Hand-over after the visit to a builder of metal-clad 12 kV switchboards.

They need an indoor withdrawable vacuum circuit breaker for feeder panels in dusty, unheated switchrooms, −15 to +40 °C. Volume is 1,500 a year. Works cost should stay under 2,500 euros.

**Ratings.** 12 kV, 630 A in still air, 25 kA for 4 s, 63 kA peak. Withstand 42 kV at 50 Hz and 75 kV impulse, to IEC 62271-100 and -200. At most 60 µΩ a pole. 10,000 operations.

**Duty.** Open, close and open again without waiting for a recharge. Recharge within 15 s from 220 V AC or DC. With the supply dead, one person must still be able to close and open it by hand.

**Their cabinet, which won't change.**
- Six fixed contacts of 35 mm diameter, 210 mm apart, 280 and 555 mm above the rails. They enter ours by 15 to 25 mm.
- 200 mm of travel between test and service positions. In test, our contact tips stand 598 mm behind the cabinet's lock slots.
- Lock tongues 682 mm across.
- The door leaves 60 mm in front of the lock slots.
- A 58-way control plug, and a crank with a 13 mm square.
- Shutters that the breaker must lift as it goes in.

**Safety.** It must not move while closed or while the cabinet's earthing switch is closed, and must not close between positions. Operators lean on the crank at the end of travel: 25 N·m must bend nothing.

**Handling.** Their lifting trolley takes 140 kg.

They replace whole poles on site but don't want to open the drive for routine work. Processes and suppliers are open.

---

**What the cabinet and the fault current ask for**

The cabinet fixes the rear face: six contacts, 210 mm apart and 275 mm between levels. My freedom lies in front of and below them. Each pole needs a 9 mm contact gap and 3.5 mm of further travel that squeezes a contact spring to 2,400 N, to hold the contacts shut at 63 kA peak. Pushing six contacts home I put at 2,400 N. The worst misuse is 25 N·m on the crank.

**Drive in front, poles behind**

A drive under the poles would keep the breaker short. But the shelf that carries the poles stands at 120 mm and the housing floor at 52 mm, so a 134 mm flywheel can't stand there. The drive therefore goes in front, in a housing 588 mm wide, and flat rockers reach the poles from under the shelf.

One folded 4 mm sheet forms roof, back and pole shelf, and separates high voltage from the mechanism. Two 5 mm partitions carry the shafts, and the side walls carry the main shaft's ends. A cast frame would need large tools for 1,500 a year. Laser-cut, folded and welded S235 needs none, and its bearing seats are bored in line after welding.

**Keeping dust off the interrupters**

Bare interrupters on brackets would be cheaper, but their ceramic is only 135 mm long: 11 mm per kV, too little in dust. I cast each one into an epoxy pole, with a 2 mm silicone jacket between ceramic and shrinking resin. Sheds lengthen the path to earth outside, and a bonded silicone petticoat does so inside. Between neighbouring contact clusters 139 mm of air remains.

**The current path**

The moving stem needs a flexible joint. A strap of 180 copper foils, 44 × 9 mm, has 396 mm². At 25 kA that is 63 A/mm², which warms it by about 100 K in 4 s.

The six arms are silvered aluminium. They weigh about 3 kg together; copper would weigh about 10 kg and cost more. Each ends in a tulip of 24 stamped copper fingers under four ring springs. The fingers grip between about 9.5 and 14.5 mm deep, so the shallowest entry of 15 mm leaves only 0.5 mm for the fixed contact's rounded edge, which the buyer has yet to give; a larger one moves the grip toward the fingers' tips.

**Springs, because the supply may be dead**

A magnetic actuator has fewer parts but needs stored electricity to close. Springs can be charged by hand, so I use them.

- Three contact springs take 3 × 1,950 N × 3.5 mm = 20 J.
- The opening spring takes 490 N × 39 mm = 19 J.
- The closing spring, 8 mm wire, gives 1,625 N × 48 mm = 78 J. The rest covers friction and moving mass.

The closing spring sits on a telescopic strut and pushes a crank of 24 mm radius. Past dead centre it rests on a latch. Released, it turns a cam that swings the main shaft by 36°. Levers, links and 100:80 rockers lift the three moving contacts, and a second latch holds the shaft at 35°. A flywheel softens closing; an oil damper ends opening.

The opening spring is squeezed between two drawbars, so it still pulls if a coil breaks.

**Charging without jamming the latch**

The spring asks for about 43 N·m at the charging shaft; I size for 60. A 14:28 chain leaves 30 N·m for a gearmotor rated at 32. Driving the shaft directly would need a gearbox of twice the torque.

A coasting motor could press the cam onto its latch. So the chain wheel runs free and drives through a ratchet and pawl, and a fixed ramp lifts the pawl out just after dead centre. A one-way bearing holds a half-charged spring.

**Racking, and what stops it**

A 20 mm screw with a lead of 10 mm covers 200 mm in 20 turns, at about 2,400 N × 10 mm / (2π × 0.4) = 9.5 N·m, with an efficiency of 0.4. A lead of 5 mm would need 40 turns and make more thrust from the same abused crank. At 25 N·m the thrust is already about 2π × 25 / 0.010 × 0.4 = 6.3 kN. Ribs beside the bronze nut take it into the tray, and a 4 mm S700MC crossbeam takes it at the front.

Plain steel bars and pins do the interlocking. A pin under one of the main shaft's levers locks the truck while the breaker is closed. A rod blocks the closing paddle between positions, and works two switches: one cuts the closing coil, the other shuts out a standing command. The cabinet's earthing switch pushes a bolt into a notch in a guide bar.

**Where tools pay**

The cost aim decides this. Sheet parts are laser-cut and folded, shafts and pins turned. Latches, cam, rollers and the pins of levers and rockers are hardened, since they take every blow. Tools are kept for what can't be made otherwise or comes in numbers: resin, silicone and moulded plastic parts, the interrupters' drawn, pressed and hydroformed parts, insulating film, tulip fingers and discs, cable loops, and two investment castings, the crank and the crank socket. The fascia is moulded in PC-ABS because button wells, rod guides and screw bosses then come in one piece.

I buy the gearmotor, chain, bearings, damper, solenoids, switches, counter, plug, hose and disc springs.

**Building it**

1. Weld the housing, bore its seats, coat it.
2. Fit damper and rockers, hang the opening spring on its lever, hold the levers in place and thread the main shaft through them from the left.
3. Pass the charging shaft in from the right through the cam. Add bearings, latches, coils, chain wheel, flywheel and motor. Then the closing spring goes in on its strut; like the opening spring, it is held at length by a keeper pin.
4. Braze the interrupters, jacket them, cast the poles, fit straps and pull rods.
5. Bolt on the poles, set the contact travel from below, add arms and tulips.
6. Bolt on the truck, then barrier, strips, wiring and front cover.

**Check against the brief**

- Contacts 210 mm apart, 280 and 555 mm above the rails, tips 598 mm behind the lock slots, 200 mm travel, 682 mm across the tongues, 58-way plug and 13 mm crank square: met. 15–25 mm entry: open at 15.
- Room at the door: met; the handles reach 50 mm forward, and 60 are free.
- Recharge: met at rated motor speed; 188°, and at worst 30° more to the next ratchet tooth, at 18°/s take 12.1 s of the 15. At 85 % of the supply voltage it isn't shown: the motor must still turn the shaft at 218 / 15 = 14.5°/s, or give way to a faster one.
- Closing and opening by hand: effort not shown; a loose handle for the gearbox's hand input goes with every breaker, but isn't drawn yet. Its length must suit the input's ratio, which the maker has to give.
- Open, close, open: both springs are charged once the breaker has closed and the motor has run again; timing to be tested.
- Interlocks and shutter lifting: provided; to be tested in the cabinet.
- Replacing a pole with the drive shut: missed; with the truck off, its bolts and drive stud are reached through a hatch in the floor, but the truck's wiring must first be unplugged behind the front cover. The truck's plug must move below the floor, to part as the truck comes off. Its place in the tray, the slack in its leads and a way to join it, though the wiring follows the truck, are still to be worked out. The racking screw is greased from the front with the cover on: out of the cabinet, the crossbeam winds out by 200 mm and bares all but 40 of the thread's 240. Whether the drive otherwise runs without routine work is to be tested.
- Crank at 25 N·m: met by the crossbeam, on an estimate, but not yet shown for the tongues, the nut's ribs and the lock pin. In S355 the crossbeam would first yield at about 22 N·m, and sooner if fresh grease lifts the screw's efficiency from 0.4 to 0.5. Thicker sheet would foul the lock slides inside, so the crossbeam and its stiffener are folded from S700MC, which yields at about 22 × 700 / 355 × 0.4 / 0.5 = 35 N·m. I order a make that bends round 1.2 times its thickness, or once its thickness up to 3 mm; hence the 5 mm inside the crossbeam's bends. Clinch nuts don't bite in so hard a sheet, and would turn where no spanner reaches, so the crank socket's two nuts are welded on before the beam is plated. The tongues and the nut's ribs are still to be checked at 6.3 × 0.5 / 0.4 = 7.9 kN. So is the 12 mm lock pin, if someone cranks a closed breaker: 7,900 N × 13 mm / 170 mm³ = 600 MPa calls for hardened steel or a guide under the bar.
- Mass: estimated at 110 kg against 140; to be weighed.
- Resistance: an estimated 60 W lost at 630 A means 60 / (3 × 630²) = 50 µΩ a pole against 60; to be tested.
- Short-circuit, withstand, temperature rise, climate and 10,000 operations: to be tested.
- Cost: not costed; the parts list must be priced against 2,500 euros before release. Untooled sheet, aluminium arms and bought drive parts serve it.

Weak spots, all of them open:

- Open, the spring holds 310 N × 64 mm = 20 N·m against an estimated 14.5 from the vacuums and bellows. Should they win, a dead feeder comes alive: the spring must hold even with a coil broken, and that is missed until a sum shows it. The force that a broken coil leaves, and what a stronger spring takes from the closing spring's 78 J, are still to be worked out. The model that follows has neither that spring nor the truck's plug below the floor; these two, the tongues, the nut's ribs, the lock pin, the petticoat's bond and the other weak spots below hold up its release.
- The pawl's release shifts if its ramp is welded off place; that tolerance must be worked out, and the ramp jigged or screwed to suit.
- The trip latch may rebound, and then only a sliver of the half-shaft catches it; it needs a deeper catch or a stop against rebound.
- The damper must slow an opening that may start too fast. The springs' 39 J, less 14.5 N·m × 0.34 = 5 J for vacuums and bellows, which hold the shaft back only over the 19.4° with the contacts apart, leave 34 J before friction, against the 30 J it is rated for; a larger one must be sized with the stronger opening spring.
- The creepage inside each pole depends on the petticoat's bond. If it parts, the pole can flash over to the housing: I have every pole tested for partial discharge, and samples again after cycling between −15 °C and the heat it reaches at 630 A in a room at +40 °C. A gap along the field may not discharge, so the petticoats of those samples are then peeled off, and the silicone must tear before the bond lets go.

design.py (build123d, millimetres) builds the pieces and their assembly, and ends with product, the parts list, where each made piece names the folder of its shop programs. Its other words: bodies: what moves as one, the first standing still; joins: how the copies of a body hold; joints: a tree, each at 0 in the pose drawn; stops: copies that meet at the end of a range; loops: pins that close a linkage; couples: gears, screws, belts and cables; followers: pushed along until they touch; rolls: how it runs on the floor; springs: their two ends; order: each copy with the way it comes from, and how far; show: about six seconds of the product at work; along: threaded on before the wire is fixed; pushed: stays until it is moved on; yearly: how many are made in a year; spec: the ratings, loads, sizes and flows of such a product; drives: what moves each axis; tools: tool points with their payload; unit: two parts of one bought reducer or screw; harnesses: wires and cables with their ends, holds and runs, cut to length; fills: oil, gas, sand, potting or vacuum in a vessel, not drawn. Part 1 of 8:

FILE: design.py
"""Indoor withdrawable vacuum circuit breaker, 12 kV, 630 A, 25 kA: open, discharged, in the test position."""

import math
from collections import namedtuple
from functools import cache

from build123d import *


# x = 0 is the middle pole, y = 0 the lock tongues, z = 0 the floor under the wheel flanges.
# A pair of numbers in the mechanism is (y, z); its angles run from +y toward +z.
RIGHT, LEFT, REAR, FRONT, UP, DOWN = (1, 0, 0), (-1, 0, 0), (0, 1, 0), (0, -1, 0), (0, 0, 1), (0, 0, -1)
SIDES = (-1, 1)
ORIGIN = (0, 0)
ON_BASE = (Align.CENTER, Align.CENTER, Align.MIN)
Coil = namedtuple("Coil", "outside wire turns free")
Seat = namedtuple("Seat", "flange spigot")
Torsion = namedtuple("Torsion", "radius wire wrap wound")


def polar(centre, radius, angle):
    return centre[0] + radius * math.cos(math.radians(angle)), centre[1] + radius * math.sin(math.radians(angle))


def heading(a, b):
    return math.degrees(math.atan2(b[1] - a[1], b[0] - a[0]))


def knee(a, arm, b, link):
    """Where an arm about a meets a link from b, on the left of the line from a to b."""
    span = math.dist(a, b)
    return polar(a, arm, heading(a, b) + math.degrees(math.acos((arm**2 + span**2 - link**2) / (2 * arm * span))))


# ---- Main circuit: faces for a 12 kV cabinet, 800 wide, with fixed contacts of 35
POLE_PITCH, POLE_Y = 210, 296
POLE_X = (-POLE_PITCH, 0, POLE_PITCH)
LOWER_ARM_Z, ARM_SPACING = 285, 275
UPPER_ARM_Z = LOWER_ARM_Z + ARM_SPACING
TULIP_TIP_Y, RACK_TRAVEL = 598, 200
CONTACT_GAP, WIPE, CONTACT_FORCE, RACKING_FORCE = 9, 3.5, 2400, 2400

# ---- Housing
SHEET, BEND_R = 4, 4
HOUSING_HALF, WALL_X = 294, 284
FRONT_Y, BACK_Y, SHELF_Y, REAR_Y = -15.5, 150, 200, 381
FLOOR_Z, LIP_Z, SEAM_Z, SHELF_Z, KINK_Z, TOP_Z = 52, 76, 86, 120, 276, 492
EDGE_Y = FRONT_Y + 1.5  # clear of the front cover's bends
BACK_LINE = [(EDGE_Y, TOP_Z), (BACK_Y, TOP_Z), (BACK_Y, KINK_Z), (SHELF_Y, SHELF_Z), (REAR_Y, SHELF_Z), (REAR_Y, SEAM_Z)]
FLOOR_LINE = [(REAR_Y, SEAM_Z), (REAR_Y, FLOOR_Z), (FRONT_Y, FLOOR_Z), (FRONT_Y, LIP_Z)]
FEET = [(x, y) for x in (-260, 260) for y in (86, 361)]  # M12 on 520 x 275
LIFT_HOLE, LIFT_HOLE_D, PIVOT_HOLE = (120.5, 456), 36, 17
LIFT_POCKET, LIFT_POCKET_DEPTH, LIFT_POCKET_T, PIVOT_TUBE_D, PIVOT_TUBE_L = 62, 42, 2, 22, 44
SPARE_HOLES = [((100, 235.5), 5), ((20, 261), 5), ((20, 210), 5), ((27, 200), 10)]
PARTITION_X, PARTITION_T, PARTITION_FRONT, PARTITION_END = 44, 5, -8, 240
CHEEK_X = PARTITION_X + PARTITION_T
GUSSET_X, GUSSET_TOP = 142, 240
RIB_X, RIB_T = 17, 5
BEARING_BORE, BEARING_D, BEARING_W, BEARING_SEAT, BOSS_BORE = 25, 47, 12, 25.01, 46.98  # 6005, on k5 and in N7
SLEEVE_BORE, CAP_HOLE, FOOT_HOLE, DOWEL_GRIP = 38, 47.2, 18.25, 0.02
SHAFT_PORT, SHAFT_HOLE = 32, 30  # on the charging shaft's axis, in the right wall and in the partitions
CIRCLIP_GROOVE, CIRCLIP_T = 23.9, 1.2  # DIN 471
BOSS_D, BOSS_L, BOSS_SHOULDER, BUSH_WALL = 60, 19, 3, 1
WIREWAY, WIREWAY_D, TRUCK_WIREWAY, TRUCK_WIREWAY_D = (115, 462), 32, (-168, 100), 25  # through the partitions (y, z) and the floor (x, y)
POLE_HATCH, SCREW_HATCH, SCREW_HATCH_Y = (114, 98, 9), (60, 150, 15), 110  # in the floor: width, length, corner radius
LOOP_T, LOOP_W, LOOP_SPAN, LOOP_H, LOOP_FOOT = 1.5, 8, 26, 16, 12
EARTH_POINT, LUG_T = (30, 456), 1
TRAY_TIES, TIE_SLOT, TIE_SLOT_PITCH = [(-26, 180), (-26, 322), (-110, 322), (-110, 240), (-182, 160)], (3, 8), 9

# ---- Covers
COVER_T, COVER_SIDE, HOOK_L, HOOK_W = 1.5, 11, 18, 12
COVER_Y = FRONT_Y - COVER_T
COVER_SCREWS = [(-278, 66), (278, 66)]
COVER_PINS, COVER_PIN_L = [(-275, -6), (275, -6)], 6  # the cover's hooks hang on them
BARRIER_T, BARRIER_HALF, BARRIER_Y, BARRIER_TOP, BARRIER_FLANGE = 2, 319, 50, 642, 40
BARRIER_BOLTS = [(x, 73) for x in (-200, 0, 200)]
STRIP_SCREW_X, STRIP_SCREW_Z = 302, (508, 624)
STRIP_WALL_SCREWS = [(65, 115), (65, 418)]
STRIP_LOW, STRIP_HIGH, STRIP_FOOT, STRIP_LAP_X = 83, 633, 57, 277
BARRIER_SCREWS = [(s * STRIP_SCREW_X, z) for s in SIDES for z in STRIP_SCREW_Z]
STRIKER_X, STRIKER_LOW, STRIKER_FRONT, STRIKER_CORNER, STRIKER_LEG = 261, 520, -39, 15, 16
STRIKER_TAB_X, STRIKER_TAB_W, STRIKER_TAB_H, STRIKER_TAB_R = 276, 20, 12, 6
STRIKER_BACK, STRIKER_END = BARRIER_Y - BARRIER_T, BARRIER_HALF - 2 * BARRIER_T - 0.5
RAMP_X, RAMP_T, RAMP_LOW, RAMP_HIGH, RAMP_FLANGE = 300, 3, 80, 158, 20
RAMP_FRONT, RAMP_WEB_END, RAMP_END, RAMP_TAB = 249, 419, 433, 14
RAMP_BOLT_Y, RAMP_BOLT_Z, RAMP_SPACER_Z, RAMP_WASHER = (265, 335), 105, (84, 115), (16, 8.4, 1.6)

# ---- Fascia, from its own middle
FASCIA_W, FASCIA_H, FASCIA_D, FASCIA_R, FASCIA_WALL, FASCIA_Z = 370, 430, 15, 25, 2.5, 275
BEVEL_W, BEVEL_D, FASCIA_EDGE, FASCIA_DRAFT = 15, 6, 3.5, 4
PANEL_LEFT, PANEL_LOW, PANEL_HIGH, PANEL_SEAT, PANEL_T, PANEL_BEVEL = -108, -37, 163, 19, 1, 10
FLAG_X = (0, 108)
WINDOW_Z, WINDOW = 135, (36, 22)
COUNTER_Z, COUNTER_WINDOW, RATING_PLATE_Z = 77, (21, 12), -130
BUTTON_X, BUTTON_W, BUTTON_H, BUTTON_TRAVEL, BUTTON_FACE, BUTTON_DEPTH = 70, 33, 34, 9, 23, 12
WELL_FLOOR, WELL_END, PUSH_ROD_L = BUTTON_FACE - BUTTON_DEPTH - BUTTON_TRAVEL, -20, 57
PORT, PORT_D, PORT_RECESS = (158, -66), 24, 36
FASCIA_SCREWS = [(x, z) for x in (-150, 150) for z in (-185, -110, 185)]
FASCIA_RIB, FASCIA_ROOT_R, FASCIA_RIB_X, FASCIA_RIB_Z = 1.4, 0.6, (-135, -35, 35, 135), (-170, -95, 42, 195)
FASCIA_COVE, BUTTON_RIM = FASCIA_WALL / 2, 1
FASCIA_GATE, GATE_DIMPLE_D, GATE_DIMPLE = (0, 0), 5, 0.6
BUTTON_SPRING = Coil(14, 0.9, 4, 24)

# ---- Control plug and its hose, (x, z) in the plane of the hose
HOSE_Y, HOSE_D, HOSE_ROOT, HOSE_BORE, HOSE_RIB = 12, 35, 31, 28, 8
ELBOW_X, ELBOW_MOUTH, HOSE_Z = -129, -159, 513.5
ELBOW_BORE, ELBOW_SWEEP = 27, 17.5
HOSE_BEND_X, HOSE_BEND_R, HOSE_FALL, HOSE_EASE_R, HOSE_GRIP = -214, 56, 12.5, 150, 12
PLUG_MOUTH, PLUG_DROOP, PLUG_L, PLUG_W, PLUG_H, PLUG_R = (-20, 594), 2, 188, 68, 77, 4
PLUG_SKIRT, PLUG_STEP, PLUG_FRAME, PLUG_PIN_SLOT, PLUG_KEY_D, PLUG_KEY_H = 28, 2, 7, 8, 56, 6
PLUG_LID, LID_START, LID_TONGUE, LID_TONGUE_H, PLUG_SEAM = 7, 15, 38, 4, 1.4
GLAND_Z, GLAND_L, GLAND_W, GLAND_LATCH, GLAND_LATCH_H = 56, 17, 42, 11, 18
PLUG_PIVOT, PLUG_PIVOT_D, PLUG_LEVER_SWING = 38, 13, 103
LEVER_EYE, LEVER_EYE_D, LEVER_HOOK_R, LEVER_HOOK_LOW, LEVER_NOSE_R, LEVER_CHEEK = (0, -28), 12, 31, -54, 14, 3
GRIP_FRONT, GRIP_END, GRIP_TOP, GRIP_R, GRIP_WALL, GRIP_LIP = 52, 89, 61, 11, 4, 2.5

# ---- Truck
TRUCK_T, TRAY_HALF, TRAY_LOW, TRUCK_TOP, TRAY_FRONT, TRAY_REAR = 3, 298, 6, 48, 17, 379
TRAY_RIB_Y, TRAY_FLANGE, TRAY_PORT = 66, 50, 22
CROSS_T, THRUST_RIB_X, THRUST_RIB_H = 5, (33, 60), 19
TRAY_HOLES = [(112, 21), (145, 21)]
WHEEL_Y, WHEEL_Z, WHEEL_TREAD, WHEEL_W = (35.5, 355.5), 22.5, 35, 27
WHEELS = [(s, y) for s in SIDES for y in WHEEL_Y]
BEAM_HALF, BEAM_FRONT, BEAM_T, BEAM_BEND_R = 326, -20, 4, 5
BEAM_Z, BEAM_H = (TRAY_LOW + TRUCK_TOP) / 2, TRUCK_TOP - TRAY_LOW  # like the tray, it clears the rails
STIFFENER_T, STIFFENER_HALF, STIFFENER_TIP, STIFFENER_FRONT, STIFFENER_DRAIN = 2.5, 150, 134, -43, (90, -36)
SOCKET_D, SOCKET_FRONT, SOCKET_SCREW_X, SOCKET_FLANGE, SOCKET_EDGE = 44, -45, 30, 6, 1.5
SOCKET_MOUTH, SOCKET_MOUTH_DEPTH, SOCKET_ROOT_R = 28, 11, 1.5
SCREW_HOLE, JOURNAL_D, COLLAR_D, COLLAR_T, CRANK_SQUARE, CRANK_SQUARE_L = 20.5, 18, 25, 5, 13, 10
AXLE_D, AXLE_RECESS, AXLE_HEAD_D, AXLE_HEAD_H, AXLE_FLATS, PIN_THREAD, PIN_KEY = 14, 5, 20, 5.5, 18, 14, 5
SLIDE_SPRING, CATCH_SPRING = Coil(15, 1.2, 10, 68), Coil(8, 0.6, 6, 20)
TONGUE_X, TONGUE_H, SLIDE_T, SLIDE_TRAVEL, END_BLOCK_T = 341, 20, 6, 15, 12
SLIDE_SHOULDER, SLIDE_TAIL, TAIL_Z, TAIL_H, TAIL_GUIDE_X, END_PIN_Y = 175, 21.5, 18, 10, 120, (-8, 10)
TIP_GUIDE_X, TIP_GUIDE_T, TIP_GUIDE_HALF, DOG_PIN_PORT = 20, 4, 10, 5
SCREW_DOG_D, SCREW_DOG_Y, SCREW_DOG_PIN_Y, SCREW_DOG_EDGE = 32, (-13, -3.5, 3), -8, 3  # its hub's two faces and the dog's end; the dog's underside above the axis
BOLT, BOLT_TRAVEL, BOLT_OUT, BOLT_GAP, BOLT_GUIDE_W, BOLT_HOLE = (128.5, 33), 8, 14, 1, 40, 13  # the earthing interlock
HANDLE_X, HANDLE_SPAN, HANDLE_D, HANDLE_REACH, HANDLE_RISE = 235, 80, 8, 43, 13
HANDLE_KNEE, HANDLE_BEND_R, HANDLE_THREAD = 26, 12, 11
HANDLE_LEGS = (HANDLE_X - HANDLE_SPAN / 2, HANDLE_X + HANDLE_SPAN / 2)
CATCH_X, CATCH_Z, CATCH_TRAVEL, CATCH_COLLAR_Y, CATCH_COLLAR_R, CATCH_NOSES = 55, 26, 7, -8, 6, (-15.5, -27)
CATCH_GUIDE_Y, CATCH_GUIDE_T, CATCH_GUIDE_SCREW_X, CATCH_GUIDE_THREAD, CATCH_HOLE = 7.2, 8, 6, 9, 5.3
CATCH_SCREWS = [s * CATCH_X + k * CATCH_GUIDE_SCREW_X for s in SIDES for k in SIDES]
SCREW_D, SCREW_ROOT, SCREW_LEAD, SCREW_NECK, SCREW_START, SCREW_END = 20, 15, 10, -4, 14, 254  # square thread, left hand
NUT_W, NUT_L, NUT_H, NUT_SCREW_X, NUT_THREAD, NUT_PLAY = 50, 30, 30, 18, 15, 0.2
NUT_Y = TRAY_FRONT + CROSS_T
NUT_PHASE = -(NUT_Y + SCREW_LEAD // 2) % -SCREW_LEAD
BAR_X, BAR_W, BAR_T, BAR_Z, STOP_D = 66, 37, 6, 33, 20
STOP_Y = TRAY_RIB_Y + CROSS_T + RACK_TRAVEL + STOP_D / 2
SLIDE_SPRING_L = SLIDE_SHOULDER - TAIL_GUIDE_X - TRUCK_T
BOLT_TIP, BOLT_CLIP_X = BAR_X + BAR_W / 2 + BOLT_GAP, TRAY_HALF - TRUCK_T - 1
BOLT_GUIDE_X = (BOLT_TIP, BOLT_CLIP_X - SLIDE_SPRING_L - CROSS_T)
GUIDE_PIN_X, EARTH_X, EARTH_T, EARTH_SCREW_Y = 222, -150, 5, (110, 330)

# ---- Poles, heights above the floor
POLE_R, NECK_R, SHOULDER_Z, POLE_FOOT, POLE_FOOT_H, FOOT_POCKET = 61, 41, 507, 132, 32, 6
ARM_BOSS_ROOT, ARM_BOSS_R, POLE_BLEND = 39, 37.5, 4
BULGE_HALF, BULGE_Y, BULGE_R, BULGE_TOP = 60.5, 65, 40, 275
SHED_Y, SHED_FIRST, SHED_PITCH, SHEDS, SHED_ROOT, SHED_TIP = 84, 165, 16, 4, 4, 2.4
INNER_SHED_Z, INNER_SHED_R, INNER_SHED_T, INNER_SHED_HANG, INNER_SHED_COLLAR, INNER_SHED_BOND = 210, 39, 3, 48, 30, 0.1  # 259 of creepage from the lower terminal to the shelf
SLEEVE_Y, SLEEVE_L, SLEEVE_D, SLEEVE_END_D, SLEEVE_BEADS, BEAD_H = 88, 157, 77, 71, (2.5, 17.5), 1.5
SPIGOT_R, SPIGOT_TIP_R, SPIGOT_END = 35.5, 34.5, 107
TERMINAL_D, TERMINAL_FACE, TERMINAL_THREAD, TERMINAL_KEYS = 48, 110, 22, (76, 92)
STRAP_FACE, STRAP_SCREW_SEAT, STEM_THREAD, INSERT_D, INSERT_L, INSERT_THREAD = 55, 72, 26, 16, 28, 18
POLE_BOLTS = [(x, y) for x in (-48, 48) for y in (-40, 40)]
ARM_D, ARM_BORE, ARM_BASE, ARM_WASHER = 45, 31, 116, (30, 17, 3)  # the bolt is tightened to 100 N m: 65 MPa under its washer
FINGERS, FINGER_T, FINGER_L, FINGER_BACK, TULIP_MOUTH, TULIP_SEAT = 24, 3, 56, 33, 33, 38  # tulip 35: the mouth opens by 2 over the fixed contact
TULIP_Y = TULIP_TIP_Y - FINGER_L
RING_SPRINGS, RING_SPRING_D, DISCS, DISC_T, DISC_BORE = (6.5, 14.5, 41.5, 49.5), 5, (20, 34), 2, 41.5
CERAMIC_LOW, CERAMIC_H, CERAMIC_R, CERAMIC_WALL, JACKET_T = 345, 135, 44, 6, 2
END_CAP_T, END_CAP_H, END_CAP_HOLE, GUIDE_BUSH_L, GUIDE_BUSH_FLANGE = 1, 9, 30, 14, 3
END_CAP_R, JACKET_LAP, SHIELD_PLAY, SHIELD_RIM, SHIELD_RIM_T, LEDGE_H = 41.5, 5, 0.6, 37.2, 0.5, 4
BOTTLE_LOW, BOTTLE_TOP = CERAMIC_LOW - END_CAP_H, CERAMIC_LOW + CERAMIC_H + END_CAP_H
FIXED_FACE_Z, CONTACT_D, CONTACT_T, CUP_H, STEM_D = 425, 55, 4, 18, 25
CUP_FLOOR, CUP_WALL, CUP_SLOTS, CUP_SLOT_W, CUP_SLOT_L, CUP_SLOT_Z, CUP_SLOT_ANGLE = 5, 7, 6, 1.6, 30, 14, 30
CONTACT_SPIGOT, STEM_SPIGOT_D, STEM_HEX, STEM_HEX_L, SUPPORT_D, SUPPORT_BORE = 1, 16, 22, 48, 25, 17
SUPPORT_H, SUPPORT_VENT = CUP_H - CUP_FLOOR - CONTACT_SPIGOT, 3
SHIELD_D, SHIELD_T, SHIELD_L, HOOD_T, HOOD_H = 70, 1.5, 84, 1, 16
BELLOWS_D, BELLOWS_BORE, BELLOWS_PLY, BELLOWS_FOLDS, BELLOWS_FREE = 46, 32, 0.15, 13, 47.5
MOVING_FACE_Z = FIXED_FACE_Z - CONTACT_GAP
STEM_END_Z, STEM_SEAT_Z, BELLOWS_TOP, SHIELD_Z = 305, 540, 380, 420
FIXED_COLLAR_D, FIXED_COLLAR_T, MOVING_COLLAR_D = 40, 4, 35  # lands for the braze
STRAP_W, STRAP_T, STRAP_FOIL, STRAP_BEND_R, STRAP_FRONT, STRAP_LOOP_Z = 44, 9, 0.05, 3, 18, 257  # 396 mm2: under 200 C after 25 kA for 4 s
STRAP_LOOP_R, STRAP_POCKET, STRAP_POCKET_R = 9, 24.5, 14  # the loop strains its foils by 0.28 %
STRAP_END, CLAMP_T, CLAMP_LOW, CLAMP_LIP, CLAMP_LIP_L = 15, 8, -13, 4, STRAP_T - 0.5  # heights from the strap screw
STEM_WASHER, STEM_SCREW_L, STEM_WELL, WELL_LID, WELL_LID_Z = (29, 13, 3), 45, 30, (32, 2), 15.5  # DIN 6796 at both ends of the interrupter, tightened to 35 N m
ROD_LOW, ROD_TOP, ROD_INSERT_Z, CUP_TOP, DISC_STACK_Z, DISC_STACK_H = 124, 285, 250, 174, 137, 22.5
ROD_HEX, ROD_HEX_Z, ROD_HEX_H, ROD_SHEDS = 60, 127, 20, (192, 205, 218, 231)
ROD_CUP_D, CUP_THREAD, CUP_THREAD_L, CUP_NUT_H, SPRING_SEAT_T, SPANNER_HOLE_X = 48, 42, 9, 7, 3, 14
TRUNNION_D, TRUNNION_H, STUD_LOW, STUD_TIP_L, STUD_FLATS, STUD_THREAD_TOP = 25, 18, 30, 6, 7, 93
STUD_SLEEVE_D, STUD_SLEEVE_BORE, STUD_SLEEVE_L = 18, 12.5, 20
STUD_D, STUD_GUIDE_D, STUD_GUIDE_HOLE, STUD_GUIDE_L, SHELF_VENT, SHELF_VENT_X = 14, 22, 20, 10, 10, 32

# ---- Drive from the main shaft to the poles
MAIN, ROCKER = (122, 176), (216, 86)
SPLINE_MINOR, SPLINE_MAJOR, SPLINE_W, SPLINE_PLAY = 26, 30, 6, 0.04  # ISO 14, 6 x 26 x 30
SPLINE_HALF = WALL_X - BOSS_L + BOSS_SHOULDER
SPLINE_LEAD, DOG_D, DOG_L, DOG_SCREW_L = 2, 4, 3, 12  # set screws ISO 4028 M6
MAIN_SWING, FULL_SWING, STOP_SWING = 35, 36, 37  # latched, at the top of the cam, and on the closed stop
LEVER_T, LEVER_HUB, LINK_T, PLAY, FORK_PLAY, RUNNING_FIT, PRESS_FIT = 12, 23, 5, 0.2, 0.4, 0.06, 0.04
POLE_PIN_D, DRIVE_PIN_D, PIVOT_D = 10, 12, 16
POLE_ARM, POLE_EYE, POLE_ANGLE, POLE_LINK = 37, 11, 223, 54
DRIVE_ARM, DRIVE_EYE, DRIVE_ANGLE, DAMPER_ANGLE = 65, 13, POLE_ANGLE - 60, POLE_ANGLE + 120
ROCKER_FRONT, ROCKER_REAR, ROCKER_KINK = 100, 80, 5
SLIDE_BLOCK, BLOCK_FLANGE, FORK_HALF = 16, 1.5, 18
LINK_OUT = LEVER_T / 2 + FORK_PLAY + LINK_T
ROCKER_OUT = LINK_OUT + PLAY + LINK_T
TRUNNION_HALF = LINK_OUT - BLOCK_FLANGE
POLE_PIN = polar(MAIN, POLE_ARM, POLE_ANGLE)
ROCKER_PIN = knee(ROCKER, ROCKER_FRONT, POLE_PIN, POLE_LINK)
ROCKER_ANGLE = heading(ROCKER_PIN, ROCKER)
TRUNNION_Z = ROCKER[1] + ROCKER_REAR * math.tan(math.radians(ROCKER_ANGLE + ROCKER_KINK))
STUD_SLEEVE_Z = TRUNNION_Z - TRUNNION_H / 2 - STUD_SLEEVE_L
DRIVE_PIN = polar(MAIN, DRIVE_ARM, DRIVE_ANGLE)
CLOSED_STOP_D = 20
CLOSED_STOP = polar(polar(MAIN, DRIVE_ARM, DRIVE_ANGLE + STOP_SWING), DRIVE_EYE + CLOSED_STOP_D / 2, DRIVE_ANGLE + STOP_SWING + 75)
DAMPER_X, DAMPER_STROKE, DAMPER_EAR, DAMPER_HEAD, DAMPER_HEAD_D, DAMPER_ROLLER_D = 100, 10, 24, 6, 15, 28
DAMPER_EYE = polar(MAIN, POLE_ARM, DAMPER_ANGLE)
DAMPER_TOP, DAMPER_FORK_OUT = DAMPER_EYE[1] - DAMPER_ROLLER_D / 2, 1.5 * LEVER_T + FORK_PLAY
OPENING_ANCHOR, OPENING_X, SPRING_LEVER_X = (85, 367), -262, -242
DRAWBAR_T, DRAWBAR_W, DRAWBAR_L, DRAWBAR_HEAD, DRAWBAR_EYE, KEEPER_HOLE = 4, 24, 153, 8, 14, 4.2
POST_BOSS_D, POST_BOSS_L, POST_D, POST_END = 25, WALL_X + OPENING_X - DRAWBAR_T - 1.5 * PLAY, 18, 36
OPENING_COIL, OPENING_SEAT = Coil(38, 4.5, 12, 160), Seat(3, 3)  # 670 N closed; 310 N open, 20 N m against the 14.5 with which the three vacuums and bellows pull
OPENING_SPAN, OPENING_ANGLE = math.dist(DRIVE_PIN, OPENING_ANCHOR), heading(DRIVE_PIN, OPENING_ANCHOR)
OPENING_L = 2 * (DRAWBAR_L - OPENING_SEAT.flange) - OPENING_SPAN
OPENING_STROKE = math.dist(polar(MAIN, DRIVE_ARM, DRIVE_ANGLE + STOP_SWING), OPENING_ANCHOR) - OPENING_SPAN

# ---- Spring mechanism
CHARGE, GUIDE, GEAR, CLOSING_ANCHOR = (66, 360), (122, 306), (66, 175.5), (21, 116)
CAM_X, CAM_T, CAM_HUB_D, CAM_HUB_L, CAM_HUB_PIN, CAM_BORE, ROLLER_D = 26, 10, 40, 18, 12, 28, 24
NEEDLE_D, NEEDLE_W, NEEDLE_FIT = 16, 10, 0.03  # HK 1210
HUB_D, HUB_BORE, HUB_FIT = 31, BEARING_BORE, 0.04
SIDE_X = CAM_X - LINK_OUT - PLAY - LEVER_T / 2  # plane of the guide lever, the latch roller and the trip latch
CAM_PIN = polar(GUIDE, DRIVE_ARM, DRIVE_ANGLE)
CHARGED, CAM_RISE, CAM_TOP, CAM_DROP = 188, 191, 316, 338  # turn of the charging shaft
CAM_RAMPS = (0.15, 0.3)  # shares of the rise that gather and shed speed: the contacts meet at 0.7 m/s
FLYWHEEL_X, FLYWHEEL_D, FLYWHEEL_T, FLYWHEEL_HUB_L, FLYWHEEL_PIN = 152, 134, 12, 20, 14
CRANK_R, CRANK_X, CLOSING_X, CRANK_PIN_D, ANCHOR_D = 24, -82, -113, 14, 18
CRANK_BOSS_D, CRANK_BOSS_L, CRANK_FIT, CRANK_ROOT_R = 26, 20, 0.02, 1.5
CRANK_ANGLE = heading(CLOSING_ANCHOR, CHARGE)
CRANK_PIN = polar(CHARGE, CRANK_R, CRANK_ANGLE)
CLOSING_COIL, CLOSING_SEAT = Coil(54, 8, 15, 241), Seat(5, 5)  # 940 to 2310 N, 78 J
STRUT_END_D, STRUT_NECK_D, STRUT_ROD_D, STRUT_EYE_T, STRUT_EYE_L, ANCHOR_HOLE = 30, 24, 16, 12, 17, 18.25
STRUT_ROD_SHOULDER, STRUT_ROD_L, STRUT_SLEEVE_SHOULDER, STRUT_SLEEVE_L, STRUT_BORE_L, STRUT_KEEPER = 30, 178, 24, 140, 100, 120  # each from its pin, but the bore from the sleeve's open end
ANCHOR_SPACER_D, ANCHOR_SPACER_BORE = 22, 19
CLOSING_SPAN, CRANK_COLLAR = math.dist(CRANK_PIN, CLOSING_ANCHOR), CRANK_X - CRANK_BOSS_L - CLOSING_X - STRUT_EYE_T / 2 - PLAY
CLOSING_L = CLOSING_SPAN - STRUT_ROD_SHOULDER - STRUT_SLEEVE_SHOULDER - 2 * CLOSING_SEAT.flange
BEARING_OUT = CHEEK_X + BOSS_SHOULDER + BEARING_W
CHAIN_X, CHAIN_PITCH, CHAIN_ROLLER, WHEEL_TEETH, PINION_TEETH, STRAND_LINKS, CHAIN_TAKE_UP = 122, 9.525, 6.35, 28, 14, 20, 3  # ISO 606 06B-1
CLUTCH_D, CLUTCH_W, CLUTCH_SEAT, CLUTCH_BORE = 52, 15, 25.02, 51.98  # CSK 25, on n6 and in N6
CLUTCH_OUT = CHEEK_X + BOSS_SHOULDER + CLUTCH_W
RATCHET_R, RATCHET_ROOT, RATCHET_TEETH, RATCHET_W, RATCHET_ROOT_R = 25, 20.5, 12, 9, 1.6
PAWL_R, PAWL_T, PAWL_HUB, PAWL_BORE, PAWL_TRAIL, PAWL_LIFT = 36, 8, 10, 12.1, 45, 11  # its nose trails its pin by so many degrees of the shaft
PAWL_TAIL, PAWL_TAIL_R, PAWL_TAIL_ANGLE, PAWL_SPRING_ROOM, FLYWHEEL_PEG_ANGLE, PAWL_PEG_L, FLYWHEEL_PEG_L = 32, 4, 84, 7.4, 126, 14, 28
PAWL_AHEAD = 1.2  # after closing, the pawl stands so far ahead of its tooth
LIFTER_T, LIFTER_ENTRY, LIFTER_SLOPE, LIFTER_RAMP, LIFTER_R = 6, -8, 30, 26, 24  # its ramp's slope at the toe and at full charge, a hollow arc between
RATCHET_FACE = FLYWHEEL_X - FLYWHEEL_T / 2 - PLAY
LIFTED_TAIL = polar((PAWL_R, 0), PAWL_TAIL, PAWL_TAIL_ANGLE + PAWL_LIFT)
PAWL_ANGLE = -heading(ORIGIN, LIFTED_TAIL) - CHARGED  # at full charge its tail points to the rear
PAWL_PIN = polar(CHARGE, PAWL_R, PAWL_ANGLE)
TOOTH_W, WHEEL_BORE, WHEEL_HUB_L, PINION_HUB_D, PINION_HUB_L, PINION_BORE, PINION_PIN, HAND_SHAFT_L = 5, 28, 30, 28, 16, 14.02, 10.5, 86
GEAR_SCREWS = [(GEAR[0] + a, GEAR[1] + b) for a in (-26, 26) for b in (-26, 20)]
CLOSE_SHAFT, TRIP_SHAFT, LATCH = (26, 302), (26, 248), (36, 208)
RELEASE_D, RELEASE_TURN, HALF_SHAFT_REST, LATCH_SWING, LATCH_T = 12, 21, 22, 16, 8
LATCH_RESET, LATCH_SECTOR, LATCH_SPACER_D, LATCH_SPACER_BORE = LATCH_SWING + 1.2, 18, 15, 13
LATCH_SPAN = math.dist(LATCH, TRIP_SHAFT)
LATCH_TAIL_R = LATCH_SPAN - 0.35
TRIP_HELD = HALF_SHAFT_REST - math.degrees(math.acos(LATCH_TAIL_R / LATCH_SPAN))  # while the breaker is open, the half-shaft's flat lies on the latch's tail
NOTCH_ANGLE, NOTCH_W = -heading(TRIP_SHAFT, LATCH) - HALF_SHAFT_REST, LATCH_T + 4
STOP_ROLLER_R, STOP_ROLLER_D, CLOSING_LATCH_X, PROP_ROOT, PROP_TIP = 34, 16, 33, 11, 5
PROP_L = math.sqrt(math.dist(CHARGE, CLOSE_SHAFT) ** 2 - STOP_ROLLER_R**2)
STOP_ROLLER_CHARGED = knee(CLOSE_SHAFT, PROP_L, CHARGE, STOP_ROLLER_R)
PROP_ANGLE = heading(CLOSE_SHAFT, STOP_ROLLER_CHARGED)
STOP_ROLLER_ANGLE = heading(CHARGE, STOP_ROLLER_CHARGED) - CHARGED
RELEASES, RELEASE_POSES = ((-1, TRIP_SHAFT), (1, CLOSE_SHAFT)), (TRIP_HELD, 0)
PADDLE_IN, PADDLE_OUT, PADDLE_T, PADDLE_FLAT, PADDLE_ARM, PADDLE_SCREWS = 58.5, 82, 2, 4, 10, (64, 76)
BUFFER_D, BUFFER_BORE, BUFFER_L, BUFFER_ARM, STOP_PIN_L = 10, 4.6, 10, 27, 20  # they catch the trip paddle and the closing latch, which the coils throw on
BUFFERS = {
    -1: polar(polar(TRIP_SHAFT, BUFFER_ARM, -RELEASE_TURN), PADDLE_ARM + PADDLE_T + BUFFER_D / 2, -RELEASE_TURN - 90),
    1: polar(polar(CLOSE_SHAFT, BUFFER_ARM, PROP_ANGLE + RELEASE_TURN), (PROP_ROOT + PROP_TIP + BUFFER_D) / 2, PROP_ANGLE + RELEASE_TURN + 90),
}
TORSION_LEG, TORSION_COILS, TORSION_GAP, TORSION_PIN_R, STOP_PIN_D = 24, 4, 0.15, 22, 5
CLOSING_TORSION = Torsion(7.5, 1.2, 110, 60)  # 100 N mm
TRIP_TORSION = Torsion(7.4, 1.4, CLOSING_TORSION.wrap + TRIP_HELD, 90)  # 280 N mm
LATCH_TORSION = Torsion(9.5, 2.2, 125, 72)  # 1100 N mm
PAWL_TORSION = Torsion(7.5, 1.2, 6, 45)  # 80 N mm
TORSION_LEAD, LATCH_LEAD, PAWL_LEAD = (math.degrees(math.acos((t.radius + (t.wire + STOP_PIN_D) / 2) / TORSION_PIN_R)) for t in (CLOSING_TORSION, LATCH_TORSION, PAWL_TORSION))
PAWL_PEG = polar(ORIGIN, TORSION_PIN_R, FLYWHEEL_PEG_ANGLE + PAWL_TORSION.wrap + 2 * PAWL_LEAD)
FLYWHEEL_PEG = polar(ORIGIN, TORSION_PIN_R, FLYWHEEL_PEG_ANGLE)
FLYWHEEL_HOLES = [(DRIVE_PIN_D, polar(ORIGIN, PAWL_R, PAWL_ANGLE)), (STOP_PIN_D - DOWEL_GRIP, polar(polar(ORIGIN, PAWL_R, PAWL_ANGLE), TORSION_PIN_R, PAWL_ANGLE + FLYWHEEL_PEG_ANGLE))]
PADDLE_STOP_ANGLE = math.degrees(math.asin((PADDLE_ARM - STOP_PIN_D / 2) / TORSION_PIN_R))
LATCH_STOP_ANGLE, LATCH_PEG_L, LATCH_SPRING_X = 271, 24, -7.5
LATCH_PEG_ANGLE = LATCH_STOP_ANGLE - LATCH_TORSION.wrap - 2 * LATCH_LEAD
INTERLOCK_X, INTERLOCK_Y, INTERLOCK_GUIDE_Z, INTERLOCK_LIFT, INTERLOCK_CONE, INTERLOCK_HOLE = 72, 29, 219, 5.4, 6, 11
INTERLOCK_END, INTERLOCK_TOP, INTERLOCK_THREAD = 254.5, 266.5, 14  # its screw is set 1.5 under the closing paddle
LOCK_Y, LOCK_GUIDE_Z, LOCK_LOW, LOCK_TOP, ROD_D, ROD_HOLE, ROD_GUIDE_T = 59, 105, 41, 171, 12, 12.4, 5
LOCK_TRAVEL, LOCK_CLIP_Z = 31.5, LOCK_GUIDE_Z - 1
INTERLOCK_LOW, INTERLOCK_CLIP_Z = BAR_Z + BAR_T - INTERLOCK_LIFT, INTERLOCK_GUIDE_Z + ROD_GUIDE_T + 2
LOCK_SPRING, LOCK_SPRING_L = Coil(15, 1.1, 9, 62), LOCK_CLIP_Z - FLOOR_Z - SHEET  # 8.6 N as fitted
INTERLOCK_LUG_Z, INTERLOCK_LUG_HOLE = 130, 13
INTERLOCK_CLIPS = (INTERLOCK_CLIP_Z, INTERLOCK_LUG_Z - LOCK_SPRING_L - 1)
SHORT_HUBS = [(x, POLE_ANGLE) for x in POLE_X] + [(DAMPER_X + s * (LEVER_T + FORK_PLAY), DAMPER_ANGLE) for s in SIDES]
LONG_HUBS = [(x, DRIVE_ANGLE) for x in (CAM_X, -INTERLOCK_X, SPRING_LEVER_X)]
SLEEVE_X = CHEEK_X + 1 + LEVER_T / 2

# ---- Release solenoids, 368 W at 220 V: z along the plunger from the yoke's face, x rearward, y toward the partition
COIL_X, COIL_ARM, COIL_FACE, COIL_STROKE = 67, 26, -8, 9.5  # arm and face from the release shaft
YOKE_T, YOKE_L, YOKE_W, YOKE_TIP, YOKE_BACK, COIL_SCREWS = 4, 56, 32, 15, COIL_X - CHEEK_X, [(24, -16), (24, -40)]
TUBE_D, TUBE_BORE, TUBE_HOLE, PLUNGER_D, PLUNGER_L, PUSH_PIN_D, PUSH_PIN_THREAD = 15, 14, 15.25, 13.7, 38, 5, 8
CORE_THREAD, CORE_NOSE, CORE_BORE, POCKET_D, POCKET_FLOOR, POCKET_L, POLE_CONE = 10, 7, 5.2, 7, -8, 9, 30
PLUNGER_TIP, PLUNGER_SPRING = POCKET_FLOOR - POCKET_L - COIL_STROKE, Coil(6.5, 0.5, 8, 24)
BOBBIN_D, BOBBIN_SQUARE, BOBBIN_FLANGE, WINDING_D, WINDING_TOP, WINDING_L = 17.8, 27.4, 1.4, 27, -8, 40
TAB_T, TAB_W, TAB_ROOT, TAB_Y, TAB_Z = 0.5, 4.8, 19, 4.5, -7.3  # DIN 46244 tab 4.8

# ---- Indicators and control circuit
FLAG, FLAG_R, FLAG_W, FLAG_WEB, FLAG_HUB, FLAG_FACE, FLAG_SWING = (52, 430), 82, 35, 3, 12, (184, 224), 20
FLAG_TAIL, FLAG_TAIL_ANGLE, FLAG_NOSE, FLAG_NOSE_ANGLE, FLAG_NOSE_R, FLAG_CROOK, FLAG_ARM = 45, 10, 50, 258, 4, 12, 26
FLAG_RAMPS = (0.6, 0.1)  # at full speed through dead centre: the flap goes 2.1 further, the last 1 after the switches have tripped
FLAG_RISE, FLAG_DWELL, FLAG_FALL = 60, 90, 70  # the dwell leaves it to the auxiliary switch to break the closing coil's current
FLAG_PIN, FLAG_ARM_PIN = polar(FLAG, FLAG_TAIL, FLAG_TAIL_ANGLE), polar(GUIDE, FLAG_ARM, DRIVE_ANGLE)
FLAG_LINK_X = -FLAG_W / 2 - PLAY - FLAG_WEB
FLAG_LEVER_T, FLAG_CAM_PIN_X, FLAG_CAM_T, FLAG_ROD_D, FLAG_PIN_D, FLAG_EYE = 8, 78, 3, 8, 5, 6
FLAG_LEVER_X = FLAG_LINK_X - PLAY - FLAG_LEVER_T / 2
BLOCK_T, BLOCK_BAR, BLOCK_KNEE, BLOCK_PEG_R, BLOCK_PEG_L, BLOCK_FALL, BLOCK_EYE, BLOCK_FLATS, BLOCK_FLATS_L = 5, 12, 40, 30, 28, 7, 15, 8, 10
BLOCK_ROOM = (FLAG_LEVER_X + FLAG_LEVER_T / 2, SIDE_X - LEVER_T / 2)
BLOCK_X, BLOCK_ANGLE = sum(BLOCK_ROOM) / 2, heading(GUIDE, CLOSE_SHAFT)
CHARGING_PINS = [(6, CAM_X - CAM_HUB_PIN, 0), (6, CRANK_X + LEVER_T / 2, CRANK_ANGLE + 90), (6, FLYWHEEL_X + FLYWHEEL_PIN, 0), (4, FLAG_CAM_PIN_X, 0)]
FLAG_CLIPS = [-CHEEK_X - PLAY - 0.7, CHEEK_X + PLAY] + [x - FLAG_W / 2 + a for x in FLAG_X for a in (-PLAY - 0.7, FLAG_HUB + PLAY)]
CHEEK_CLIPS = [-CHEEK_X - PLAY - 1, CHEEK_X + PLAY]
PIVOT_CLIPS = [-RIB_X - RIB_T - PLAY - 1.3, RIB_X + RIB_T + PLAY]
ANCHOR_CLIPS = [-GUSSET_X - SHEET - PLAY - 1.3, -PARTITION_X + PLAY]
COUNTER_LOW, COUNTER_Y, COUNTER_PLUNGER, COUNTER_FACE, COUNTER_STROKE, COUNTER_SCREW_X = FASCIA_Z + COUNTER_Z - 12, 1.5, (-8.5, -8.5), -33, 4, 9
COUNTER_PRESSED = polar(FLAG, FLAG_R, FLAG_FACE[1])[1]
SWITCH_T, SWITCH_KNOB, SWITCH_PRESS, LIMIT_PRESS, SWITCH_HOLES, LIMIT_SWITCHES = 10, 3.2, 1.5, 1.7, [(-1, -13), (21, -3)], 4
SEPARATOR_T, SEPARATOR_LAP = 0.5, 20
SETTING_HOLE, SWITCH_WASHER = 5, (9, 3.2, 0.8)  # the switches are set by 1 each way
INTERLOCK_SWITCH_Z = [INTERLOCK_GUIDE_Z - SEPARATOR_T - k * SWITCH_T for k in (1, 2)]
INTERLOCK_KNOBS = [z + SWITCH_T / 2 - INTERLOCK_LOW for z in reversed(INTERLOCK_SWITCH_Z)]  # from the rod's point
INTERLOCK_SWITCH_Y = ROD_D / 2 - SWITCH_PRESS + SWITCH_KNOB  # from the rod's axis
FLAP_T, FLAP_EAR, FLAP_L, FLAP_TONGUE = 1.5, 8, 51, 15
END_TABS, UNDER_TABS, SWITCH_BODY, TAB_L = (-3, -8, -13), (3, 11, 19), (-4, 24, -16, 0), 8.5  # common, break, make
FLAP_UNDER = polar(ORIGIN, FLAG_TAIL, FLAG_TAIL_ANGLE - FLAG_SWING)[1] - FLAG_EYE - FLAP_T
FLAP_SWING = math.degrees(math.asin(LIMIT_PRESS / (FLAG_PIN[0] - FLAG[0])))
LIMIT_SWITCH = (FLAG_PIN[0], FLAG[1] + FLAP_UNDER + LIMIT_PRESS - SWITCH_KNOB)
AUX_X, AUX_L, AUX_WAFERS, AUX_FLAT_L, AUX_SCREWS = 160, 114, 10, 10, [(a, b) for a in (5, 109) for b in (-26, 26)]
AUX_THROW, AUX_LEAD = 60, 20  # open, its rotor stands 20 into its throw: it changes over at 10 of the main shaft, with the contacts 3.8 apart; they touch at 19.4
AUX_WAFER_X, AUX_TERMINALS, AUX_FACE = [7 + (k + 0.5) * (AUX_L - 14) / AUX_WAFERS for k in range(AUX_WAFERS)], (-12, -4, 4, 12), 24.5  # break pair, make pair
BRACKET_SCREWS, BRACKET_Y = [(20, 278), (20, 456)], 34
BRACKET_TIE, TIE_TONGUE_W = (-186, 226), 40  # (x, z)
BOARD, BOARD_W, BOARD_H, BOARD_T, BOARD_R, STANDOFF = (-222, 352), 100, 150, 1.6, 2, 8
BOARD_HOLES = [(a * (BOARD_W / 2 - 5), b * (BOARD_H / 2 - 5)) for a in SIDES for b in SIDES]
CONTROL_VOLTS, PLUG_PINS, EARTH_PIN = 220, 58, 40
TRUCK_NETS, TRUCK_PLUG, MOTOR_LEADS = ("TEST_COM", "TEST_NO", "SERVICE_COM", "SERVICE_NO"), (TRUCK_WIREWAY[0], 84, 115), (205, 48, 230.5)
SUPPLY_NETS = {"LOCK_N": 20, "LOCK_L": 10, "TRIP_N": 30, "TRIP_L": 31, "CLOSE_N": 14, "CLOSE_L": 4, "MOTOR_N": 35, "MOTOR_L": 25}  # J1 in turn, with their pins in the plug
MECHANISM_NETS = ("MOTOR_PLUS", "MOTOR_MINUS", "CLOSE_PLUS", "PUMP", "CLOSE_OUT", "CLOSE_COIL", "CLOSE_COIL", "CLOSE_MINUS", "TRIP_PLUS", "TRIP_COIL", "TRIP_COIL", "TRIP_MINUS")  # J2

# ---- Standard parts
CAP_HEAD = {3: 5.5, 4: 7, 5: 8.5, 6: 10, 8: 13, 10: 16, 12: 18, 16: 24}
HEX_KEY = {3: 2.5, 4: 3, 5: 4, 6: 5, 8: 6, 10: 8, 12: 10, 16: 14}
HEX_HEAD = {3: (5.5, 2), 6: (10, 4), 8: (13, 5.3), 10: (16, 6.4), 12: (18, 7.5)}
PAN_HEAD = {3: (5.6, 2.4), 3.5: (6.6, 2.9), 4: (8, 3.1), 5: (9.5, 3.7), 6: (12, 4.6)}
COARSE_PITCH = {3: 0.5, 4: 0.7, 5: 0.8, 6: 1, 8: 1.25, 10: 1.5, 12: 1.75, 16: 2}
LOCK_WASHER = {6: (10, 6.4, 0.7), 8: (13, 8.4, 0.8), 10: (16, 10.5, 1), 12: (18, 13, 1.1), 16: (24, 17, 1.3)}
CLINCH_HOLE, CLINCH_NUT = {6: 8.7, 8: 10.5}, {6: (11, 4, 0.9), 8: (12.7, 5.5, 1.4)}
WELD_HOLE, WELD_NUT = 8, (11, 5, 7.9, 0.8)  # M6: flats, height, and the spigot that centres it in its hole
E_CLIP = {4: (9, 0.7), 5: (11, 0.7), 6: (12, 0.7), 8: (16, 1), 12: (23, 1.3)}


# ======== Sketches and features that many pieces share


def outline(points):
    """A face through corners (u, v), or (u, v, radius) where the corner is round."""
    if sum(a[0] * b[1] - b[0] * a[1] for a, b in zip(points, points[1:] + points[:1])) < 0:
        points = points[::-1]
    corners = []
    for before, here, after in zip(points[-1:] + points[:-1], points, points[1:] + points[:1]):
        p = Vector(here[:2])
        if len(here) == 2:
            corners.append([p])
            continue
        u, v = (Vector(before[:2]) - p).normalized(), (Vector(after[:2]) - p).normalized()
        half, r = math.acos(u.dot(v)) / 2, here[2]
        corners.append([p + u * (r / math.tan(half)), p + (u + v).normalized() * (r / math.sin(half) - r), p + v * (r / math.tan(half))])
    edges = []
    for corner, following in zip(corners, corners[1:] + corners[:1]):
        if len(corner) == 3:
            edges.append(Edge.make_three_point_arc(*corner))
        if (following[0] - corner[-1]).length > 1e-6:
            edges.append(Edge.make_line(corner[-1], following[0]))
    return Face(Wire(edges))


def patch(u0, u1, v0, v1, radius=0):
    return outline([(u, v, radius) if radius else (u, v) for u, v in ((u0, v0), (u1, v0), (u1, v1), (u0, v1))])


def half_section(points):
    """The (radius, z) profile of a round piece."""
    return Plane.XZ * outline(points)


def sheet_faces(line, t, r):
    """Both faces of a bent sheet of thickness t that lies on the right of the line, with inside radius r."""
    ways = [heading(a, b) for a, b in zip(line, line[1:])]
    near, far = [line[0]], [polar(line[0], t, ways[0] - 90)]
    for p, a, b in zip(line[1:], ways, ways[1:]):
        bend = (b - a + 180) % 360 - 180
        near.append((*p, r if bend > 0 else r + t))
        far.append((*polar(p, t / math.cos(math.radians(bend / 2)), a + bend / 2 - 90), r + t if bend > 0 else r))
    return near + [line[-1]], far + [polar(line[-1], t, ways[-1] - 90)]


def folded(line, t, r):
    near, far = sheet_faces(line, t, r)
    return outline(near + far[::-1])


def lever_outline(*eyes):
    """Tangents round eyes (u, v, radius) that are listed anticlockwise."""
    pairs = list(zip(eyes, eyes[1:] + eyes[:1]))
    normals = [heading(a, b) - math.degrees(math.acos((a[2] - b[2]) / math.dist(a[:2], b[:2]))) for a, b in pairs]
    edges = []
    for (a, b), n, m in zip(pairs, normals, normals[1:] + normals[:1]):
        edges.append(Edge.make_line(polar(a, a[2], n), polar(b, b[2], n)))
        edges.append(Edge.make_three_point_arc(*(polar(b, b[2], n + (m - n) % 360 * k) for k in (0, 0.5, 1))))
    return Face(Wire(edges))

def spline_outline(play=0):
    """ISO 14 straight-sided spline."""
    root, tip, half = SPLINE_MINOR / 2 + play, SPLINE_MAJOR / 2 + play, SPLINE_W / 2 + play
    at_root, at_tip = math.degrees(math.asin(half / root)), math.degrees(math.asin(half / tip))
    edges = []
    for a in range(0, 360, 60):
        edges.append(Edge.make_line(polar(ORIGIN, root, a - at_root), polar(ORIGIN, tip, a - at_tip)))
        edges.append(Edge.make_three_point_arc(*(polar(ORIGIN, tip, a + k) for k in (-at_tip, 0, at_tip))))
        edges.append(Edge.make_line(polar(ORIGIN, tip, a + at_tip), polar(ORIGIN, root, a + at_root)))
        edges.append(Edge.make_three_point_arc(*(polar(ORIGIN, root, a + k) for k in (at_root, 30, 60 - at_root))))
    return Face(Wire(edges))


def cam_law(k, ramps):
    """The share of its lift that a follower has at the share k of a flank: it gathers speed evenly, runs on steadily, and sheds it evenly."""
    first, last = ramps
    speed = 1 / (1 - first / 2 - last / 2)
    if k < first:
        return speed * k**2 / (2 * first)
    return speed * (k - first / 2) if k < 1 - last else 1 - speed * (1 - k) ** 2 / (2 * last)


def cam_flank(pivot, arm, swing, turn, roller_r, ramps, steps=40):
    """Points of a flank on the charging shaft that moves a roller over swing while the shaft goes through turn."""

    def centre(k):
        p = polar(pivot, arm, swing[0] + (swing[1] - swing[0]) * cam_law(k, ramps))
        return polar(ORIGIN, math.dist(CHARGE, p), heading(CHARGE, p) - turn[0] - (turn[1] - turn[0]) * k)

    return [polar(centre(k / steps), roller_r, heading(centre(k / steps - 1e-4), centre(k / steps + 1e-4)) - 90) for k in range(steps + 1)]


def thread_turn(inner, outer, width):
    """One turn of the racking screw's left-hand square thread, from z = 0."""
    path = Edge.make_helix(SCREW_LEAD, SCREW_LEAD, (inner + outer) / 2, lefthand=True)
    return Solid.sweep(Plane.XZ * patch(inner, outer, -width / 2, width / 2), Wire([path]), is_frenet=True)


def holes(d, *places):
    """Round holes in the open sketch."""
    with Locations(*places):
        Circle(d / 2, mode=Mode.SUBTRACT)


def drill(d, depth, way, *places):
    """Holes in the open part, from each place along way."""
    with Locations(*[Plane(p, z_dir=way) for p in places]):
        Cylinder(d / 2, depth, align=ON_BASE, mode=Mode.SUBTRACT)


def tapped(d, depth, way, *places):
    """Blind threads in the open part; the core hole runs three pitches further."""
    drill(d, depth, way, *places)
    drill(round(d - COARSE_PITCH[d], 1), depth + 3 * COARSE_PITCH[d], way, *places)


def key_socket(z):
    """A hexagon in the threaded end of the open part, to hold it while its nut is tightened."""
    with BuildSketch(Plane.XY.offset(z), mode=Mode.PRIVATE) as hexagon:
        RegularPolygon(PIN_KEY / 2, 6, major_radius=False)
    extrude(hexagon.sketch, PIN_KEY - 1, mode=Mode.SUBTRACT)
    drill(PIN_KEY + 0.1, PIN_KEY + 1, UP, (0, 0, z))


def boss(d, height, way, *places):
    """Round bosses on the open part, from each place along way."""
    with Locations(*[Plane(p, z_dir=way) for p in places]):
        Cylinder(d / 2, height, align=ON_BASE)


def cross_hole(d, z, angle, reach=40):
    """A hole through the z axis of the open part."""
    drill(d, 2 * reach, (*polar(ORIGIN, -1, angle), 0), (*polar(ORIGIN, reach, angle), z))


def rod_section(d, z0, z1, edge=0.5):
    return half_section([(0, z0), (d / 2 - edge, z0), (d / 2, z0 + edge), (d / 2, z1 - edge), (d / 2 - edge, z1), (0, z1)])


def clip_grooves(size, *heights):
    """DIN 6799 grooves round the z axis of the open part."""
    outside, t = E_CLIP[size]
    for z in heights:
        revolve(Plane.XZ * patch(size / 2, outside / 2, z, z + t + 0.05), Axis.Z, mode=Mode.SUBTRACT)


def at(origin, way=UP, turn=0):
    """Places a piece with its z along way. On the x axis its own x and y are the mechanism's y and z."""
    return Plane(origin, x_dir=REAR if way[0] else RIGHT, z_dir=way).location * Rot(0, 0, turn)


def across(x, point, turn=0):
    return at((x, *point), RIGHT, turn)


def outward(side, x, point, turn=0):
    return at((side * x, *point), (side, 0, 0), turn)


def inward(side, x, point, turn=0):
    return at((side * x, *point), (-side, 0, 0), turn)


# ======== Standard parts


@cache
def make_cap_screw(d, length):
    with BuildPart() as screw:
        r = CAP_HEAD[d] / 2
        revolve(half_section([(0, -length), (d / 2 - 0.4, -length), (d / 2, 0.4 - length), (d / 2, 0), (r, 0), (r, 0.9 * d), (0.9 * r, d), (0, d)]), Axis.Z)
        with BuildSketch(Plane.XY.offset(d)):
            RegularPolygon(HEX_KEY[d] / 2, 6, major_radius=False)
        extrude(amount=-0.55 * d, mode=Mode.SUBTRACT)
    return screw.part


@cache
def make_hex_bolt(d, length):
    flats, high = HEX_HEAD[d]
    with BuildPart() as bolt:
        with BuildSketch():
            RegularPolygon(flats / 2, 6, major_radius=False)
        extrude(amount=high)
        revolve(rod_section(d, -length, 1), Axis.Z)
    return bolt.part


@cache
def make_pan_screw(d, length):
    head, high = PAN_HEAD[d]
    with BuildPart() as screw:
        revolve(half_section([(0, -length), (d / 2 - 0.4, -length), (d / 2, 0.4 - length), (d / 2, 0), (head / 2, 0), (head / 2, high, 0.55 * high), (0, high)]), Axis.Z)
        with BuildSketch(Plane.XY.offset(high)):
            Rectangle(0.5 * head, 0.2 * d)
            Rectangle(0.2 * d, 0.5 * head)
        extrude(amount=-0.6 * high, mode=Mode.SUBTRACT)
    return screw.part


@cache
def make_countersunk_screw(d, length):
    with BuildPart() as screw:
        revolve(half_section([(0, -length), (d / 2 - 0.4, -length), (d / 2, 0.4 - length), (d / 2, -0.62 * d), (1.12 * d, 0), (0, 0)]), Axis.Z)
        with BuildSketch():
            RegularPolygon(HEX_KEY[d - 1] / 2, 6, major_radius=False)
        extrude(amount=-0.4 * d, mode=Mode.SUBTRACT)
    return screw.part


@cache
def make_set_screw(d, length):
    with BuildPart() as screw:
        revolve(rod_section(d, DOG_L - length, 0), Axis.Z)
        boss(DOG_D, DOG_L, UP, (0, 0, -length))
        with BuildSketch():
            RegularPolygon(d / 4, 6, major_radius=False)
        extrude(amount=-d / 2, mode=Mode.SUBTRACT)
    return screw.part


@cache
def make_nut(d, high):
    with BuildPart() as nut:
        with BuildSketch():
            RegularPolygon(HEX_HEAD[d][0] / 2, 6, major_radius=False)
            holes(d, ORIGIN)
        extrude(amount=high)
    return nut.part


def make_lock_washer(d):
    """Conical, drawn pressed flat."""
    return make_ring(*LOCK_WASHER[d])


@cache
def make_clinch_nut(d):
    (outside, high, shank), r = CLINCH_NUT[d], CLINCH_HOLE[d] / 2
    with BuildPart() as nut:
        revolve(half_section([(d / 2, -shank), (r, -shank), (r, 0), (outside / 2, 0), (outside / 2, high), (d / 2, high)]), Axis.Z)
    return nut.part
